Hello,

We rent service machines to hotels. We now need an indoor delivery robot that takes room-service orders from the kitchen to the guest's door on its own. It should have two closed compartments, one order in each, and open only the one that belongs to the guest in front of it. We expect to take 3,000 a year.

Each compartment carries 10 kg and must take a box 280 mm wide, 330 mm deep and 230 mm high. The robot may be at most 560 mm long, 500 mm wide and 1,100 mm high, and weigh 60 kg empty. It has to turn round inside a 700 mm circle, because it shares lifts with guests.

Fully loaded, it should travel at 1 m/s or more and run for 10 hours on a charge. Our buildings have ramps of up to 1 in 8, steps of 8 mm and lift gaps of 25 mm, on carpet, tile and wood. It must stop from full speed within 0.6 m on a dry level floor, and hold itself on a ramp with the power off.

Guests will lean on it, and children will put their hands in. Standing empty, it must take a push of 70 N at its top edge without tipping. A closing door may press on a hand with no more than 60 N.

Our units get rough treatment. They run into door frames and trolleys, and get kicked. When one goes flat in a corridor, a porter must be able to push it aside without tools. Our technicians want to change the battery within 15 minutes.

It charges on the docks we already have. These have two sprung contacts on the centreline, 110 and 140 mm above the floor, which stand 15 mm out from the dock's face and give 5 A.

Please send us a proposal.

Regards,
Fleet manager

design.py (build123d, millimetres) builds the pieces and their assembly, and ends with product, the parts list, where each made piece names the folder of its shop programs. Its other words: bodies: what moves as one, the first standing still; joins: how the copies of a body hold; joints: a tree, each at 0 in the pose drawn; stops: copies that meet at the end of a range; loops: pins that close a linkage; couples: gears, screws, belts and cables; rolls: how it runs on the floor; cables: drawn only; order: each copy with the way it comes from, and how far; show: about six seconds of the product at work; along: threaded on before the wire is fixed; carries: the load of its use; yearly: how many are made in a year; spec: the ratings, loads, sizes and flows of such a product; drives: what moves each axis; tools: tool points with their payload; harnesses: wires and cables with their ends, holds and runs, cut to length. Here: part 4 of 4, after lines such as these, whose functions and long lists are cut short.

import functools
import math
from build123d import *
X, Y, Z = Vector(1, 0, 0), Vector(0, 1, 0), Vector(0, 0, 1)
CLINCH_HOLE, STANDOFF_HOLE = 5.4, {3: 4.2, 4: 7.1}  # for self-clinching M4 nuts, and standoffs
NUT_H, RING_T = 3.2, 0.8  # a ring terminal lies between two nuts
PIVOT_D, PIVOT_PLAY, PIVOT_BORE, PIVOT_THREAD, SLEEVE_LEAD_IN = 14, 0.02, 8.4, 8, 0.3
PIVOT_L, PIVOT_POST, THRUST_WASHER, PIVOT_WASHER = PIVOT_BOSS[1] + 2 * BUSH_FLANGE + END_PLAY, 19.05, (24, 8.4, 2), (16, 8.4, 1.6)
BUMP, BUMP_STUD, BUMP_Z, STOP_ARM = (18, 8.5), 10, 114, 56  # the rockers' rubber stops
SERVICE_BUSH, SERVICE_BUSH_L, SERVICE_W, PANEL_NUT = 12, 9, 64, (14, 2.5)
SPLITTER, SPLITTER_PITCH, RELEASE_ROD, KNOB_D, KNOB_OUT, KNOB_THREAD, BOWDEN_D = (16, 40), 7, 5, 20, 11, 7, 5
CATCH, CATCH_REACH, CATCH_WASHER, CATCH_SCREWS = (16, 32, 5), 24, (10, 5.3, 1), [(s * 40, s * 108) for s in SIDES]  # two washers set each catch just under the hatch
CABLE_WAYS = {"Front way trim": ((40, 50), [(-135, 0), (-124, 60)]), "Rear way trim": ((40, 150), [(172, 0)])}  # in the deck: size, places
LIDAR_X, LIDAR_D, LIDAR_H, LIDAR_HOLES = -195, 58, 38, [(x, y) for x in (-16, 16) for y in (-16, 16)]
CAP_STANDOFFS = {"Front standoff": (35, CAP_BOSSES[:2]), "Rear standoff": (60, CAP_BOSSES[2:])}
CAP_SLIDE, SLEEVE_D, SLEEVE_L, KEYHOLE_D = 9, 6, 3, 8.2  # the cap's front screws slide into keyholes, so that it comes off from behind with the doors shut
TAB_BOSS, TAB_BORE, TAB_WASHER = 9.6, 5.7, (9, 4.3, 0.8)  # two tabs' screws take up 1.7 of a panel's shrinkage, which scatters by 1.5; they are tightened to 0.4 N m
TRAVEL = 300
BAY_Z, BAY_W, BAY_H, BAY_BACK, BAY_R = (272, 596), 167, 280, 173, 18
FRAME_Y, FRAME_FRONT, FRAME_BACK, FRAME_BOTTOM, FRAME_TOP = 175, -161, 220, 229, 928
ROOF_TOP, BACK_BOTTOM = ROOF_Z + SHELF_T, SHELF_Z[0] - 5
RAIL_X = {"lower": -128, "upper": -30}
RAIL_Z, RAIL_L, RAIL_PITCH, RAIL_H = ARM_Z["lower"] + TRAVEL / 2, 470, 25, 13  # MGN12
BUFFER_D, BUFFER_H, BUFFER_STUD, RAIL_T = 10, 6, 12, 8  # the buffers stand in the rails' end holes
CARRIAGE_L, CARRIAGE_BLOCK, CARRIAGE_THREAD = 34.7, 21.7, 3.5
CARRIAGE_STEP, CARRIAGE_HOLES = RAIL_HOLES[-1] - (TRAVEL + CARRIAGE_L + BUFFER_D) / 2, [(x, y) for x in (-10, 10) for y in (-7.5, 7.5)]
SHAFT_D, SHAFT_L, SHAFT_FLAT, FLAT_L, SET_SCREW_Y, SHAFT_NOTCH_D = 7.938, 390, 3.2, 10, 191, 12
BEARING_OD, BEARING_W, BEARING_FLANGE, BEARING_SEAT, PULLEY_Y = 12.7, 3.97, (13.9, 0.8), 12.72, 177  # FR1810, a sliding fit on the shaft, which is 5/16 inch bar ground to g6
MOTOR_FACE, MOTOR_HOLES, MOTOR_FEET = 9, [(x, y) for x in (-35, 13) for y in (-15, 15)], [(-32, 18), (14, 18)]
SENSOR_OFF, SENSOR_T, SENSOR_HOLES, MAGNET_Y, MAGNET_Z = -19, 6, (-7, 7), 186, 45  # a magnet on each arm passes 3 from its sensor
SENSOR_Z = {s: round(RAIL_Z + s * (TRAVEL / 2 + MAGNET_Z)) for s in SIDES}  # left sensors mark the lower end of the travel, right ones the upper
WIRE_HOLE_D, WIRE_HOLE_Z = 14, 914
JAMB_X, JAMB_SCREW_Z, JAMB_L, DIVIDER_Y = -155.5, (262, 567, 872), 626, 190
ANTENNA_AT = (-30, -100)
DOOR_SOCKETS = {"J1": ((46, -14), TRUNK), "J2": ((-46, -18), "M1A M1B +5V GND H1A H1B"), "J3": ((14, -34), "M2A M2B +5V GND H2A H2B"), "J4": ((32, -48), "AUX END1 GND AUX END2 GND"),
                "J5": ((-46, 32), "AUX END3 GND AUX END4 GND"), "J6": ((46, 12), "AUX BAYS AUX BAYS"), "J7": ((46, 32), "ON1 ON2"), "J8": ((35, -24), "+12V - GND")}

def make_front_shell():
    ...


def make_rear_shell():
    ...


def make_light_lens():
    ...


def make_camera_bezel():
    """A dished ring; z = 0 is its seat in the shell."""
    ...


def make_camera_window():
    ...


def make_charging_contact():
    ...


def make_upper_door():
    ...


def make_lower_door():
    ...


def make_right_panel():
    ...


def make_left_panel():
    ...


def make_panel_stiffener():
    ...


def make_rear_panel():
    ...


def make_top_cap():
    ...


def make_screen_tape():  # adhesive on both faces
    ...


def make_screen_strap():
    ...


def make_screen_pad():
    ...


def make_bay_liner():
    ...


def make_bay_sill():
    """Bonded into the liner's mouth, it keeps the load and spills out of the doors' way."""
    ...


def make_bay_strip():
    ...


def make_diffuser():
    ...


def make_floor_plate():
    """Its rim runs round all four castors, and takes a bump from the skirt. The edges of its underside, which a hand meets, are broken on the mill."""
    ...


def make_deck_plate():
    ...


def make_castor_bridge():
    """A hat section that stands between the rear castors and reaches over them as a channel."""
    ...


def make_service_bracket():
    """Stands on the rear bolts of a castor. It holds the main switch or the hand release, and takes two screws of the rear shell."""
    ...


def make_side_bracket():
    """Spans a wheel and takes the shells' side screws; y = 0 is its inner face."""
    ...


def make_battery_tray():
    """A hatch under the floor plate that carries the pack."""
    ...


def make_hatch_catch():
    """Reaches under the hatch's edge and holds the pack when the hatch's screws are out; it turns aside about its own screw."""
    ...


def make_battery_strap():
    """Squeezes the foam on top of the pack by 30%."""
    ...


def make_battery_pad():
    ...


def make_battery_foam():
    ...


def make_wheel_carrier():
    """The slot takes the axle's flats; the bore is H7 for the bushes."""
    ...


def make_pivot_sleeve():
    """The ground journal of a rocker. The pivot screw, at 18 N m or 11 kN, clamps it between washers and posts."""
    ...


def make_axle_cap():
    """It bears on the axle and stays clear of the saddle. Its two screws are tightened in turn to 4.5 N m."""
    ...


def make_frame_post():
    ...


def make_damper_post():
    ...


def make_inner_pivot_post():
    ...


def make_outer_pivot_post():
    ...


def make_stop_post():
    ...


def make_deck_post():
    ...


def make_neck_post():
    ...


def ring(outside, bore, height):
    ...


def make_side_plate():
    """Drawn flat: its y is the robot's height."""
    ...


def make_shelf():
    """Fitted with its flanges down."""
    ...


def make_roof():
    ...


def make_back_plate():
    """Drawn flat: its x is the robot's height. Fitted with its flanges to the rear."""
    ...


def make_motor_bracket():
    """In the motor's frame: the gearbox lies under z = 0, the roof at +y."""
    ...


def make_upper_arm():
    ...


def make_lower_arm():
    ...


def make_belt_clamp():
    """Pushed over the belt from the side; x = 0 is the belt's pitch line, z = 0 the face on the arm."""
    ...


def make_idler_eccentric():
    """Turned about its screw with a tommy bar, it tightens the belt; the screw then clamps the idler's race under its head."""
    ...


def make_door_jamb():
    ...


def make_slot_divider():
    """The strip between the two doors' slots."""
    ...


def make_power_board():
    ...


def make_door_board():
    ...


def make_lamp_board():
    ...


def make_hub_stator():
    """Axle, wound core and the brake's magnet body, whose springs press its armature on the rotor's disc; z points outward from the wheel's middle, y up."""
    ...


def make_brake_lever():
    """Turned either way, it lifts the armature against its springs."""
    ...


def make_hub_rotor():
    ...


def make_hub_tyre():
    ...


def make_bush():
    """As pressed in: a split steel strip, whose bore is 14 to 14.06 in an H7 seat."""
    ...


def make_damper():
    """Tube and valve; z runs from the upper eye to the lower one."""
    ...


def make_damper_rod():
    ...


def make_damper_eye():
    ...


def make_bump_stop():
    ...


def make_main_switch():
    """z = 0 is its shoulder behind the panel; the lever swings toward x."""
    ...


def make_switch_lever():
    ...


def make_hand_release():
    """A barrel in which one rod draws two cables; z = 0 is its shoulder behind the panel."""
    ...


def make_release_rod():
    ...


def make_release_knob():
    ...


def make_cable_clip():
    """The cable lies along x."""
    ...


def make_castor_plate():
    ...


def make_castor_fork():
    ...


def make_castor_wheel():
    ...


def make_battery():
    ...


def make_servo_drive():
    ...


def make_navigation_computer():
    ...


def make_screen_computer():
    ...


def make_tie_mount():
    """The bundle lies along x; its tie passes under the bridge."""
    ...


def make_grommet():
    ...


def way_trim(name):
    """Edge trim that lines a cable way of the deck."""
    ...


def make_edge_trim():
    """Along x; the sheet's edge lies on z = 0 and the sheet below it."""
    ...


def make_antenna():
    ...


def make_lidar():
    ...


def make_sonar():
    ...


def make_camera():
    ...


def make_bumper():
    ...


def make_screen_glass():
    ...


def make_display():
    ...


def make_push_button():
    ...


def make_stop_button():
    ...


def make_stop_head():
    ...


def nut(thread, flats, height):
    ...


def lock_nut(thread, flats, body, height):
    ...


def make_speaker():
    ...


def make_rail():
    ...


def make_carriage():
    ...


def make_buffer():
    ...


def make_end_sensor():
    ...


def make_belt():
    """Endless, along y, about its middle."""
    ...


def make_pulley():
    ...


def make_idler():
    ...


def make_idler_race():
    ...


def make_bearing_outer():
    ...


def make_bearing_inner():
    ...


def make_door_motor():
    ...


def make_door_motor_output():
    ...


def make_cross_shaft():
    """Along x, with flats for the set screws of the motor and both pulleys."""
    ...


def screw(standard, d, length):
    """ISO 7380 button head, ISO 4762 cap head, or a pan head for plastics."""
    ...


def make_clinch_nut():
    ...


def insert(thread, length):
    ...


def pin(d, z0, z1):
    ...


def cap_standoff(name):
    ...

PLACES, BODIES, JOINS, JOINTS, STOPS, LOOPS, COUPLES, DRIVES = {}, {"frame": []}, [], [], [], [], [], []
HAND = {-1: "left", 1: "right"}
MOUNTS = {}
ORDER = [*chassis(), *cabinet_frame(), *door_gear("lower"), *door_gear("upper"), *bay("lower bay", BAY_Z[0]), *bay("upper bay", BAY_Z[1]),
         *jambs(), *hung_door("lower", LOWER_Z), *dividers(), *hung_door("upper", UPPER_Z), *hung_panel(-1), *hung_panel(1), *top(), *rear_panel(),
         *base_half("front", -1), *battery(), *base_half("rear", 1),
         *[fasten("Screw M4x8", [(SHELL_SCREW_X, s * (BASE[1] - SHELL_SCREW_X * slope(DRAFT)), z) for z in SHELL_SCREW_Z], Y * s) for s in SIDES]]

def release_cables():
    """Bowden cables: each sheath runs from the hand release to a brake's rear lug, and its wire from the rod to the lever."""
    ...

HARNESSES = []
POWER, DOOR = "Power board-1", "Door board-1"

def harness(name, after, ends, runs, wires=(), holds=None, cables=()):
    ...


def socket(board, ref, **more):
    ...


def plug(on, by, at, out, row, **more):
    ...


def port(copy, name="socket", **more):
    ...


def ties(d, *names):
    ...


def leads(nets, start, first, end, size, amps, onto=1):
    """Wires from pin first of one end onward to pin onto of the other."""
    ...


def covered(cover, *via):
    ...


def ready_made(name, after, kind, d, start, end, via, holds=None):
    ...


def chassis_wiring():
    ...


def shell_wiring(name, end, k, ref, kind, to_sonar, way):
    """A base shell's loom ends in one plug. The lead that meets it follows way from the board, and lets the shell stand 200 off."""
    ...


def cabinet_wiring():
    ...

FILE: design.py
def head_wiring():
    for k, (door, ref, via) in enumerate((("lower", "J2", [100, (50, 68, 910), (25, 62, 892), "motor 2", 122, "motor 1", 150, (-195, 30, 900)]), ("upper", "J3", [70, (142, 45, 922)])), 1):
        nets = DOOR_SOCKETS[ref][1].split()
        harness(f"{door.title()} door motor", "@upper motor", {"board": socket(DOOR, ref, keyed="reach"), "motor": port(f"Door motor-{k}")},
                [["board", *via, "motor"]], leads(" ".join(nets[:2]), "board", 1, "motor", "AWG22", 0.64) + leads(" ".join(nets[2:]), "board", 3, "motor", "AWG26", 0.02, 3),
                ties(3.6, *[hold for hold in via if hold in MOUNTS]))
    for k, (s, ref, via) in enumerate(((-1, "J4", [140, (152, 20, 912), (135, -25, 892), "roof middle", 115, (58, -58, 898), (46, -90, 902), "roof left", 70, (30, -140, 891)]), (1, "J5", [100, (52, 130, 910), (25, 138, 892)])), 1):
        nets, hand, flat = DOOR_SOCKETS[ref][1].split(), HAND[s], s * (FRAME_Y + 1.5)
        ends, wires, holds = {"board": socket(DOOR, ref, keyed="reach", fitted_in_place=True)}, [], ties(3, f"{hand} lower", f"{hand} upper", *[hold for hold in via if hold in MOUNTS])
        runs = [["board", *via, f"{hand} upper", 99, f"{hand} lower"]]
        for n, (door, rail) in enumerate(RAIL_X.items()):
            line, start, tapes = rail + SENSOR_OFF, SENSOR_Z[s] + 12, range(WIRE_HOLE_Z - 30, SENSOR_Z[s] + 40, -150)[::-1]
            ends[door] = plug(f"End sensor-{2 * n + k}", "lead", (line, s * (FRAME_Y + 2), start), Z, X, pitch=1)
            holds |= {f"{door} {z}": {"by": "tape", "on": f"Side plate-{k}", "at": (line, flat, z), "along": Z} for z in tapes}
            up = [word for below, z in zip([start, *tapes], tapes) for word in (z - below, f"{door} {z}")]
            runs.append(covered("sleeve", door, *up, 105, (line, s * FRAME_Y, WIRE_HOLE_Z), (line + 5, s * 152, 903), f"{hand} {door}"))
            wires += leads(" ".join(nets[3 * n:3 * n + 3]), "board", 3 * n + 1, door, "AWG26", 0.02)
        harness(f"{hand.title()} end sensors", "End sensor-4", ends, runs, wires, holds)
    harness("Screen supply", "@upper motor", {"board": socket(DOOR, "J8"), "computer": port("Screen computer-1", "supply")},
            [covered("twisted", "board", 115, (162, 45, 920), (155, 5, 897), "screen", 65, (130, -40, 892), "computer")], leads(DOOR_SOCKETS["J8"][1], "board", 1, "computer", "AWG22", 0.9), ties(3.2, "screen"))
    harness("Power button", "@upper motor", {"board": socket(DOOR, "J7"), "button": port("Push button-1", keyed="red housing")},
            [covered("twisted", "board", 185, (175, 105, 935), (205, 30, 918), "button")], leads(DOOR_SOCKETS["J7"][1], "board", 1, "button", "AWG26", 0.02))
    ready_made("Display", "@upper motor", "USB cable", 3.5, port("Screen computer-1", "display"), port("Display-1"), [185, (65, -115, 942), (-15, -80, 912)])
    ready_made("Antenna", "@upper motor", "coax", 2, plug("Antenna-1", "lead", (ANTENNA_AT[0] + 22, ANTENNA_AT[1], ROOF_TOP + 4), X, Y), port("Screen computer-1", "antenna"), [70])


chassis_wiring()
shell_wiring("front", -1, 1, "J7", "Mini-Fit 2x5", [140, (-222, -25, 118), (-205, -32, 150), (-200, -12, 176)],
             [135, (25, 84, 232), (-15, 90, 208), "deck right", 150, (-115, 66, 196), (-150, 40, 172), "post", 265, (-160, 28, 105), (-125, 22, 75), (-150, 18, 42), (-205, 28, 42)])
shell_wiring("rear", 1, 2, "J8", "Mini-Fit 2x6", [110, (220, -32, 130), (202, -14, 155)],
             [175, (135, 30, 238), (172, 18, 205), (190, 14, 176), "rear lead", 300, (212, 82, 160), (218, 62, 100), (222, 30, 55), (226, -50, 50)])
cabinet_wiring()
head_wiring()


def copies(name, piece):
    return [place * piece for place in PLACES[name]]


if __name__ == "__main__":
    assembly = Compound(children=[
        *copies("Floor plate", make_floor_plate()),  # Floor plate
        *copies("Castor bridge", make_castor_bridge()),  # Castor bridge
        *copies("Deck post", make_deck_post()),  # Deck post
        *copies("Screw M6x12", screw("ISO7380", 6, 12)),  # Screw M6x12
        *copies("Castor plate", make_castor_plate()),  # Castor plate
        *copies("Castor fork", make_castor_fork()),  # Castor fork
        *copies("Castor wheel", make_castor_wheel()),  # Castor wheel
        *copies("Screw M5x14", screw("ISO7380", 5, 14)),  # Screw M5x14
        *copies("Lock nut", lock_nut(5, 8, 4.7, 6.2)),  # Lock nut
        *copies("Tie mount", make_tie_mount()),  # Tie mount
        *copies("Screw M5x8", screw("ISO7380", 5, 8)),  # Screw M5x8
        *copies("Clinch nut", make_clinch_nut()),  # Clinch nut
        *copies("Servo drive", make_servo_drive()),  # Servo drive
        *copies("Screw M4x8", screw("ISO7380", 4, 8)),  # Screw M4x8
        *copies("Wheel carrier", make_wheel_carrier()),  # Wheel carrier
        *copies("Bush", make_bush()),  # Bush
        *copies("Pivot sleeve", make_pivot_sleeve()),  # Pivot sleeve
        *copies("Thrust washer", ring(*THRUST_WASHER)),  # Thrust washer
        *copies("Inner pivot post", make_inner_pivot_post()),  # Inner pivot post
        *copies("Outer pivot post", make_outer_pivot_post()),  # Outer pivot post
        *copies("Washer M8", ring(*PIVOT_WASHER)),  # Washer M8
        *copies("Cap screw M8x90", screw("ISO4762", PIVOT_THREAD, 90)),  # Cap screw M8x90
        *copies("Damper post", make_damper_post()),  # Damper post
        *copies("Damper", make_damper()),  # Damper
        *copies("Damper rod", make_damper_rod()),  # Damper rod
        *copies("Damper eye", make_damper_eye()),  # Damper eye
        *copies("Screw M6x30", screw("ISO7380", 6, 30)),  # Screw M6x30
        *copies("Service bracket", make_service_bracket()),  # Service bracket
        *copies("Screw M5x16", screw("ISO7380", 5, 16)),  # Screw M5x16
        *copies("Main switch", make_main_switch()),  # Main switch
        *copies("Switch lever", make_switch_lever()),  # Switch lever
        *copies("Hand release", make_hand_release()),  # Hand release
        *copies("Release rod", make_release_rod()),  # Release rod
        *copies("Release knob", make_release_knob()),  # Release knob
        *copies("Panel nut", nut(SERVICE_BUSH, *PANEL_NUT)),  # Panel nut
        *copies("Cable clip", make_cable_clip()),  # Cable clip
        *copies("Brake lever", make_brake_lever()),  # Brake lever
        *copies("Hub stator", make_hub_stator()),  # Hub stator
        *copies("Hub rotor", make_hub_rotor()),  # Hub rotor
        *copies("Hub tyre", make_hub_tyre()),  # Hub tyre
        *copies("Axle cap", make_axle_cap()),  # Axle cap
        *copies("Cap screw M6x16", screw("ISO4762", 6, 16)),  # Cap screw M6x16
        *copies("Stop post", make_stop_post()),  # Stop post
        *copies("Bump stop", make_bump_stop()),  # Bump stop
        *copies("Frame post", make_frame_post()),  # Frame post
        *copies("Side bracket", make_side_bracket()),  # Side bracket
        *copies("Screw M6x16", screw("ISO7380", 6, 16)),  # Screw M6x16
        *copies("Standoff M4x6", ring(STANDOFF_HOLE[4], 4, 6)),  # Standoff M4x6
        *copies("Screw M4x6", screw("ISO7380", 4, 6)),  # Screw M4x6
        *copies("Deck plate", make_deck_plate()),  # Deck plate
        *copies("Standoff M3x12", ring(STANDOFF_HOLE[3], 3, 12)),  # Standoff M3x12
        *copies("Front way trim", way_trim("Front way trim")),  # Front way trim
        *copies("Rear way trim", way_trim("Rear way trim")),  # Rear way trim
        *copies("Neck post", make_neck_post()),  # Neck post
        *copies("Lidar", make_lidar()),  # Lidar
        *copies("Screw M3x10", screw("ISO7380", 3, 10)),  # Screw M3x10
        *copies("Navigation computer", make_navigation_computer()),  # Navigation computer
        *copies("Power board", make_power_board()),  # Power board
        *copies("Screw M3x6", screw("ISO7380", 3, 6)),  # Screw M3x6
        *copies("Battery tray", make_battery_tray()),  # Battery tray
        *copies("Battery strap", make_battery_strap()),  # Battery strap
        *copies("Hatch catch", make_hatch_catch()),  # Hatch catch
        *copies("Washer M5", ring(*CATCH_WASHER)),  # Washer M5
        *copies("Battery foam", make_battery_foam()),  # Battery foam
        *copies("Battery pad", make_battery_pad()),  # Battery pad
        *copies("Battery", make_battery()),  # Battery
        *copies("Shelf", make_shelf()),  # Shelf
        *copies("Side plate", make_side_plate()),  # Side plate
        *copies("Screw M4x10", screw("ISO7380", 4, 10)),  # Screw M4x10
        *copies("Back plate", make_back_plate()),  # Back plate
        *copies("Edge trim", make_edge_trim()),  # Edge trim
        *copies("Roof", make_roof()),  # Roof
        *copies("Standoff M3x8", ring(STANDOFF_HOLE[3], 3, 8)),  # Standoff M3x8
        *copies("Door board", make_door_board()),  # Door board
        *copies("Screen computer", make_screen_computer()),  # Screen computer
        *copies("Antenna", make_antenna()),  # Antenna
        *copies("Door motor", make_door_motor()),  # Door motor
        *copies("Door motor output", make_door_motor_output()),  # Door motor output
        *copies("Motor bracket", make_motor_bracket()),  # Motor bracket
        *copies("Cross shaft", make_cross_shaft()),  # Cross shaft
        *copies("Carriage", make_carriage()),  # Carriage
        *copies("Buffer", make_buffer()),  # Buffer
        *copies("Pulley", make_pulley()),  # Pulley
        *copies("Idler", make_idler()),  # Idler
        *copies("Belt", make_belt()),  # Belt
        *copies("Rail", make_rail()),  # Rail
        *copies("Cap screw M3x8", screw("ISO4762", 3, 8)),  # Cap screw M3x8
        *copies("Grommet", make_grommet()),  # Grommet
        *copies("End sensor", make_end_sensor()),  # End sensor
        *copies("Bearing outer", make_bearing_outer()),  # Bearing outer
        *copies("Bearing inner", make_bearing_inner()),  # Bearing inner
        *copies("Idler race", make_idler_race()),  # Idler race
        *copies("Idler eccentric", make_idler_eccentric()),  # Idler eccentric
        *copies("Screw M5x25", screw("ISO7380", 5, 25)),  # Screw M5x25
        *copies("Set screw", pin(4, -5, 0)),  # Set screw
        *copies("Top cap", make_top_cap()),  # Top cap
        *copies("Insert M4", insert(4, 6)),  # Insert M4
        *copies("Front standoff", cap_standoff("Front standoff")),  # Front standoff
        *copies("Rear standoff", cap_standoff("Rear standoff")),  # Rear standoff
        *copies("Sleeve", ring(SLEEVE_D, 4.2, SLEEVE_L)),  # Sleeve
        *copies("Screen tape", make_screen_tape()),  # Screen tape
        *copies("Screen glass", make_screen_glass()),  # Screen glass
        *copies("Display", make_display()),  # Display
        *copies("Screen strap", make_screen_strap()),  # Screen strap
        *copies("Screen pad", make_screen_pad()),  # Screen pad
        *copies("Push button", make_push_button()),  # Push button
        *copies("Button nut", nut(16, 19, 3)),  # Button nut
        *copies("Bay liner", make_bay_liner()),  # Bay liner
        *copies("Bay strip", make_bay_strip()),  # Bay strip
        *copies("Bay sill", make_bay_sill()),  # Bay sill
        *copies("Diffuser", make_diffuser()),  # Diffuser
        *copies("Lamp board", make_lamp_board()),  # Lamp board
        *copies("Tapping screw 2.9x9.5", screw("TAPPING", 2.9, 9.5)),  # Tapping screw 2.9x9.5
        *copies("Tapping screw 3.9x13", screw("TAPPING", 3.9, 13)),  # Tapping screw 3.9x13
        *copies("Door jamb", make_door_jamb()),  # Door jamb
        *copies("Lower door", make_lower_door()),  # Lower door
        *copies("Insert M3", insert(3, 6)),  # Insert M3
        *copies("Belt clamp", make_belt_clamp()),  # Belt clamp
        *copies("Lower arm", make_lower_arm()),  # Lower arm
        *copies("Magnet", pin(6, 0, 2)),  # Magnet
        *copies("Spacer", ring(6, 3.2, DIVIDER_Y - FRAME_Y - 2)),  # Spacer
        *copies("Slot divider", make_slot_divider()),  # Slot divider
        *copies("Screw M3x20", screw("ISO7380", 3, 20)),  # Screw M3x20
        *copies("Upper door", make_upper_door()),  # Upper door
        *copies("Upper arm", make_upper_arm()),  # Upper arm
        *copies("Left panel", make_left_panel()),  # Left panel
        *copies("Panel stiffener", make_panel_stiffener()),  # Panel stiffener
        *copies("Washer M4", ring(*TAB_WASHER)),  # Washer M4
        *copies("Screw M4x30", screw("ISO7380", 4, 30)),  # Screw M4x30
        *copies("Tapping screw 3.9x16", screw("TAPPING", 3.9, 16)),  # Tapping screw 3.9x16
        *copies("Right panel", make_right_panel()),  # Right panel
        *copies("Stop button", make_stop_button()),  # Stop button
        *copies("Stop head", make_stop_head()),  # Stop head
        *copies("Rear panel", make_rear_panel()),  # Rear panel
        *copies("Speaker", make_speaker()),  # Speaker
        *copies("Front shell", make_front_shell()),  # Front shell
        *copies("Light lens", make_light_lens()),  # Light lens
        *copies("Bumper", make_bumper()),  # Bumper
        *copies("Camera bezel", make_camera_bezel()),  # Camera bezel
        *copies("Camera window", make_camera_window()),  # Camera window
        *copies("Sonar", make_sonar()),  # Sonar
        *copies("Camera", make_camera()),  # Camera
        *copies("Rear shell", make_rear_shell()),  # Rear shell
        *copies("Charging contact", make_charging_contact()),  # Charging contact
        *copies("Stud", pin(4, 0, 16)),  # Stud
        *copies("Nut M4", nut(4, 7, NUT_H)),  # Nut M4
    ])


def made(name, material, finish, **more):
    return {name: {"folder": name.lower().replace(" ", "_"), "material": material, "finish": finish, **more}}


def bought(what, material, finish, grams, **more):
    return {"bought": what, "material": material, "finish": finish, "grams": grams, **more}


def thread(d, start, end, male=False):
    return {"male": male, "d": d, "pitch": {3: 0.5, 4: 0.7, 5: 0.8, 6: 1, 12: 0.75, 16: 1}[d], "from": list(start), "to": list(end)}


SKIN, SHELL, BLACK = "#b9aca4 paint", "#dcd7d0 paint", "black paint"
STEEL, THIN_STEEL, ALLOY, THIN_ALLOY, PROFILE = "mild steel S235", "steel DC01", "aluminium 6061-T6", "aluminium 5052-H32", "aluminium 6063-T6"
HUB = "brushless hub motor 140 x 45, 24 V 150 W, 5 N m, sealed ball bearings, Hall sensors, 1024-line encoder, spring-applied brake 5 N m, 24 V 11 W, with hand release lever"
DAMPER = "lockable oil damper 6/16, stroke 30, length 128, ball eyes, 300 N out and 800 N in at 0.1 m/s, holds 1.5 kN, normally closed solenoid valve 24 V 3 W"
MAIN_SWITCH = "heavy-duty toggle switch M12, on-off, SPST, 30 A 32 V DC, 6.3 mm tabs"
HAND_RELEASE = "twist-lock pull control M12, stroke 10, with splitter and two Bowden cables"
CASTOR = "swivel castor, top plate 60 x 60, 63 x 21 polyurethane, offset 16, 50 kg"
GUIDE = "profile rail and carriage miniature 12, standard, 470 long, two carriages, 2.84 kN"
GEAR_MOTOR = "worm gear motor 24 V 60 rpm, 1 N m, 58 x 40, hollow shaft 8 mm, Hall encoder"
IDLER = "timing idler T5, 24 teeth, 6 mm belt, on ball bearings, bore 12"
BEARING = "flanged ball bearing FR1810ZZ, 7.938 x 12.7 x 3.97"
SCREEN = "touch display 10 inch, module 143 x 235, with bonded cover glass, USB-C, 5 V 4 W"
STOP = "low-profile emergency stop switch 16 mm, twist release, 2 NC, 30 V 2 A"

product = {
    "name": "Hotel delivery robot",
    "yearly": 3000,
    "pieces": {
        **made("Front shell", "ABS", SHELL), **made("Rear shell", "ABS", SHELL), **made("Light lens", "PC", "#f4fbff plastic"), **made("Camera bezel", "ABS", "grey plastic"),
        **made("Camera window", "PC", "#6e1f2e plastic"), **made("Charging contact", "brass C260", "nickel"),
        **made("Upper door", "PC-ABS", SKIN), **made("Lower door", "PC-ABS", SKIN), **made("Left panel", "ABS", SKIN), **made("Right panel", "ABS", SKIN), **made("Rear panel", "ABS", SKIN),
        **made("Top cap", "ABS", "#c9beb2 paint"), **made("Screen tape", "foam", "black"), **made("Bay liner", "ABS", "white plastic"), **made("Bay strip", "rubber EPDM", "black rubber"),
        **made("Diffuser", "PC", "#f4fbff plastic"), **made("Bay sill", "ABS", "white plastic"), **made("Panel stiffener", STEEL, "zinc steel"),
        **made("Screen strap", THIN_STEEL, "zinc steel"), **made("Screen pad", "foam", "black"),
        **made("Floor plate", STEEL, BLACK), **made("Deck plate", ALLOY, "aluminium"), **made("Castor bridge", STEEL, "zinc steel"), **made("Side bracket", THIN_STEEL, "zinc steel"),
        **made("Battery tray", THIN_STEEL, "zinc steel"), **made("Battery strap", THIN_STEEL, "zinc steel"), **made("Hatch catch", THIN_STEEL, "zinc steel"), **made("Battery pad", "rubber EPDM", "black rubber"), **made("Battery foam", "foam", "black"),
        **made("Wheel carrier", "aluminium A380", "aluminium"), **made("Axle cap", STEEL, "zinc steel"), **made("Pivot sleeve", "stainless steel 303", "ground steel"),
        **made("Inner pivot post", ALLOY, "aluminium"), **made("Outer pivot post", ALLOY, "aluminium"), **made("Damper post", ALLOY, "aluminium"), **made("Service bracket", THIN_STEEL, "zinc steel"),
        **made("Deck post", ALLOY, "aluminium"), **made("Neck post", ALLOY, "aluminium"), **made("Frame post", ALLOY, "aluminium"), **made("Stop post", ALLOY, "aluminium"),
        **made("Side plate", ALLOY, "aluminium"), **made("Shelf", THIN_ALLOY, "aluminium"), **made("Roof", THIN_ALLOY, "aluminium"), **made("Back plate", THIN_ALLOY, "aluminium"),
        **made("Motor bracket", THIN_STEEL, "zinc steel"), **made("Cross shaft", "stainless steel 303", "stainless steel"), **made("Idler eccentric", "free-cutting steel 11SMnPb30", "zinc steel"),
        **made("Upper arm", PROFILE, "aluminium"), **made("Lower arm", PROFILE, "aluminium"), **made("Belt clamp", "PA6-GF30", "black plastic"),
        **made("Door jamb", PROFILE, "aluminium"), **made("Slot divider", STEEL, "grey paint"),
        **made("Power board", "FR4", "green"), **made("Door board", "FR4", "green"), **made("Lamp board", "FR4", "white"),
        "Hub stator": bought(HUB, "steel", "steel", 1900), "Hub rotor": bought(HUB, "aluminium", "aluminium", 1250), "Hub tyre": bought(HUB, "rubber", "black rubber", 300),
        "Brake lever": bought(HUB, "steel", "zinc steel", 28),
        "Bush": bought("flanged composite bush 14 x 16 x 12, flange 22", "steel", "steel", 5.5), "Thrust washer": bought("large washer 8.4 x 24 x 2, ISO 7093, 300 HV", "steel", "zinc steel", 6.2),
        "Damper": bought(DAMPER, "steel", "black paint", 140), "Damper rod": bought(DAMPER, "steel", "chrome", 25), "Damper eye": bought(DAMPER, "steel", "steel", 9),
        "Bump stop": bought("rubber buffer 18 x 8.5 with one stud M6 x 10", "rubber", "black rubber", 8, threads=[thread(6, (0, 0, 0), (0, 0, -BUMP_STUD), True)]),
        "Main switch": bought(MAIN_SWITCH, "plastic", "black plastic", 26, threads=[thread(SERVICE_BUSH, (0, 0, 0), (0, 0, SERVICE_BUSH_L), True)]), "Switch lever": bought(MAIN_SWITCH, "brass", "nickel", 3),
        "Hand release": bought(HAND_RELEASE, "aluminium", "aluminium", 45, threads=[thread(SERVICE_BUSH, (0, 0, 0), (0, 0, SERVICE_BUSH_L), True)]),
        "Release rod": bought(HAND_RELEASE, "stainless steel", "stainless steel", 13, threads=[thread(RELEASE_ROD, (0, 0, KNOB_OUT), (0, 0, KNOB_OUT + KNOB_THREAD), True)]),
        "Release knob": bought("mushroom knob 20 x 12, M5 insert", "plastic", "black plastic", 4, threads=[thread(RELEASE_ROD, (0, 0, 0), (0, 0, KNOB_THREAD + 1))]),
        "Panel nut": bought("panel nut M12x0.75, 14 across flats", "brass", "nickel", 1.2, threads=[thread(SERVICE_BUSH, (0, 0, 0), (0, 0, PANEL_NUT[1]))]),
        "Cable clip": bought("self-adhesive cable clip 16 x 16, for 5 mm", "nylon", "white plastic", 0.8),
        "Castor plate": bought(CASTOR, "zinc steel", "zinc steel", 95), "Castor fork": bought(CASTOR, "zinc steel", "zinc steel", 110), "Castor wheel": bought(CASTOR, "polyurethane", "dark grey plastic", 70),
        "Battery": bought("lithium iron phosphate battery pack 25.6 V 30 Ah, 25 A, with 20 A fuse and BMS: protection, thermistor, charge counter, RS485", "plastic", "blue plastic", 5200),
        "Servo drive": bought("two-channel servo drive 24 V, 15 A a channel, RS485", "aluminium", "black", 430),
        "Navigation computer": bought("fanless navigation computer with inertial sensor, 12 V 12 W", "aluminium", "dark grey", 520),
        "Screen computer": bought("screen computer with Wi-Fi, 4G and audio amplifier, 12 V 6 W", "aluminium", "dark grey", 190),
        "Antenna": bought("self-adhesive Wi-Fi and 4G antenna 44 x 14", "plastic", "black plastic", 25),
        "Lidar": bought("2D lidar sensor 58 x 38, 25 m, USB, 5 V 2 W", "plastic", "black plastic", 150, threads=[thread(3, (*p, 0), (*p, 6)) for p in LIDAR_HOLES]),
        "Sonar": bought("ultrasonic range sensor, two 16 mm transducers, RS485, 5 V", "plastic", "black plastic", 14),
        "Camera": bought("time-of-flight depth camera module, USB, 5 V 2 W", "plastic", "black plastic", 25),
        "Bumper": bought("self-adhesive safety edge 10 x 8 with ribbon switch and 8k2 end resistor, 850 long", "rubber", "black rubber", 60),
        "Screen glass": bought(SCREEN, "glass", "black", 30), "Display": bought(SCREEN, "glass", "#6f86f0 plastic", 330),
        "Push button": bought("short-body momentary metal button 16 mm, 30 V 2 A", "stainless steel", "stainless steel", 16, threads=[thread(16, (0, 0, 0), (0, 0, -14), True)]),
        "Stop button": bought(STOP, "plastic", "yellow plastic", 14, threads=[thread(16, (0, 0, 0), (0, 0, -12), True)]), "Stop head": bought(STOP, "plastic", "red plastic", 7),
        "Button nut": bought("panel nut M16x1, 19 across flats", "brass", "nickel", 2.4, threads=[thread(16, (0, 0, 0), (0, 0, 3))]),
        "Speaker": bought("full-range loudspeaker 42 x 42 x 18, 4 ohm, 3 W", "zinc steel", "black", 40),
        "Rail": bought(GUIDE, "bearing steel", "ground steel", 305),
        "Carriage": bought(GUIDE, "bearing steel", "ground steel", 34, threads=[thread(3, (*p, RAIL_H), (*p, RAIL_H - CARRIAGE_THREAD)) for p in CARRIAGE_HOLES]),
        "Buffer": bought("rubber buffer 10 x 6 with one stud M3 x 12", "rubber", "black rubber", 2, threads=[thread(3, (0, 0, 0), (0, 0, -BUFFER_STUD), True)]),
        "End sensor": bought("flat Hall switch 8 x 24, for either pole, 5 mT, NPN, 12 V", "plastic", "orange plastic", 5),
        "Belt": bought("timing belt T5, 6 wide, endless, 1300 long, 260 teeth", "rubber", "black rubber", 19, flexible=True),
        "Pulley": bought("timing pulley T5, 24 teeth, 6 mm belt, bore 8", "aluminium 6061", "aluminium", 34, threads=[thread(4, (4, 0, SET_SCREW_Y - PULLEY_Y), (10, 0, SET_SCREW_Y - PULLEY_Y))]),
        "Idler": bought(IDLER, "aluminium 6061", "aluminium", 30), "Idler race": bought(IDLER, "bearing steel", "steel", 16),
        "Bearing outer": bought(BEARING, "bearing steel", "steel", 1.1), "Bearing inner": bought(BEARING, "bearing steel", "steel", 0.5),
        "Door motor": bought(GEAR_MOTOR, "zinc alloy", "zinc alloy", 390, threads=[thread(4, (*p, 0), (*p, -7)) for p in MOTOR_HOLES]),
        "Door motor output": bought(GEAR_MOTOR, "steel", "steel", 50, threads=[thread(4, (0, -4, MOTOR_FACE), (0, -8, MOTOR_FACE))]),
        "Tie mount": bought("self-adhesive cable tie mount 19 x 19", "nylon", "white plastic", 0.8),
        "Grommet": bought("rubber grommet for a 14 mm hole, 14 x 10, 4.8 mm panel", "rubber", "black rubber", 1.3, flexible=True),
        "Edge trim": bought("self-adhesive rubber edge trim 5 x 8, for sheet of 1.5 to 3", "rubber", "black rubber", 6, flexible=True),
        **{name: bought(f"self-adhesive rubber grommet strip for 4.8 mm plate, round {length} x {width}", "rubber", "black rubber", round(0.03 * (length + width)), flexible=True)
           for name, ((length, width), _) in CABLE_WAYS.items()},
        "Spacer": bought("aluminium spacer 6 x 3.2 x 13", "aluminium", "aluminium", 0.7), "Sleeve": bought("steel spacer 6 x 4.2 x 3", "steel", "zinc steel", 0.3),

        **{name: bought(f"hexagon standoff M4 x {length}, male-female, 8 across flats, brass", "brass", "brass", round(0.46 * length),
                        threads=[thread(4, (0, 0, 0), (0, 0, 9)), thread(4, (0, 0, length), (0, 0, length + 6), True)]) for name, (length, _) in CAP_STANDOFFS.items()},
        **{name: {"bought": "ISO7380 " + name.split()[-1]} for name in PLACES if name.startswith("Screw")},
        **{name: {"bought": "ISO4762 " + name.split()[-1]} for name in PLACES if name.startswith("Cap screw")},
        **{name: {"bought": "TAPPING " + name.split()[-1]} for name in PLACES if name.startswith("Tapping screw")},
        **{name: {"bought": name.upper()} for name in PLACES if name.startswith("Standoff")},
        "Set screw": {"bought": "ISO4026 M4x5"}, "Nut M4": {"bought": "ISO4032 M4"}, "Lock nut": {"bought": "ISO7040 M5"}, "Clinch nut": {"bought": "CLINCH M4"}, "Stud": {"bought": "STUD M4x16"},
        "Insert M3": {"bought": "INSERT M3x6"}, "Insert M4": {"bought": "INSERT M4x6"}, "Washer M4": {"bought": "ISO7089 M4"}, "Washer M5": {"bought": "ISO7089 M5"}, "Washer M8": {"bought": "ISO7089 M8"}, "Magnet": {"bought": "MAGNET 6x2"},
    },
    "bodies": BODIES, "joins": JOINS, "joints": JOINTS, "stops": STOPS, "loops": LOOPS, "couples": COUPLES, "cables": release_cables(), "drives": DRIVES,
    "rolls": {"along": [-1, 0, 0], "wheels": [[body, names[-1]] for body, names in BODIES.items() if body.endswith("wheel")]},
    "tools": [{"on": f"Bay liner-{k + 1}", "at": [0, 0, z], "payload_kg": 10} for k, z in enumerate(BAY_Z)],
    "carries": [{"on": ["Bay liner-1"], "newtons": 100}, {"on": ["Bay liner-2"], "newtons": 100}],
    "harnesses": HARNESSES,
    "order": ORDER,
    "show": [{"light": True, "seconds": 0.3}, {"move": {"roll": 600}, "seconds": 1.5}, {"move": {"upper door": -TRAVEL}, "seconds": 1.2}, {"move": {"upper door": 0}, "seconds": 1},
             {"move": {"lower door": TRAVEL}, "seconds": 1.2}, {"move": {"lower door": 0}, "seconds": 1}, {"move": {"roll": 0}, "seconds": 1.2}],
    "spec": {"grams": 50000, "size": [508, 442, 980], "volts": 25.6, "watts": 60, "run_hours": 10},
}
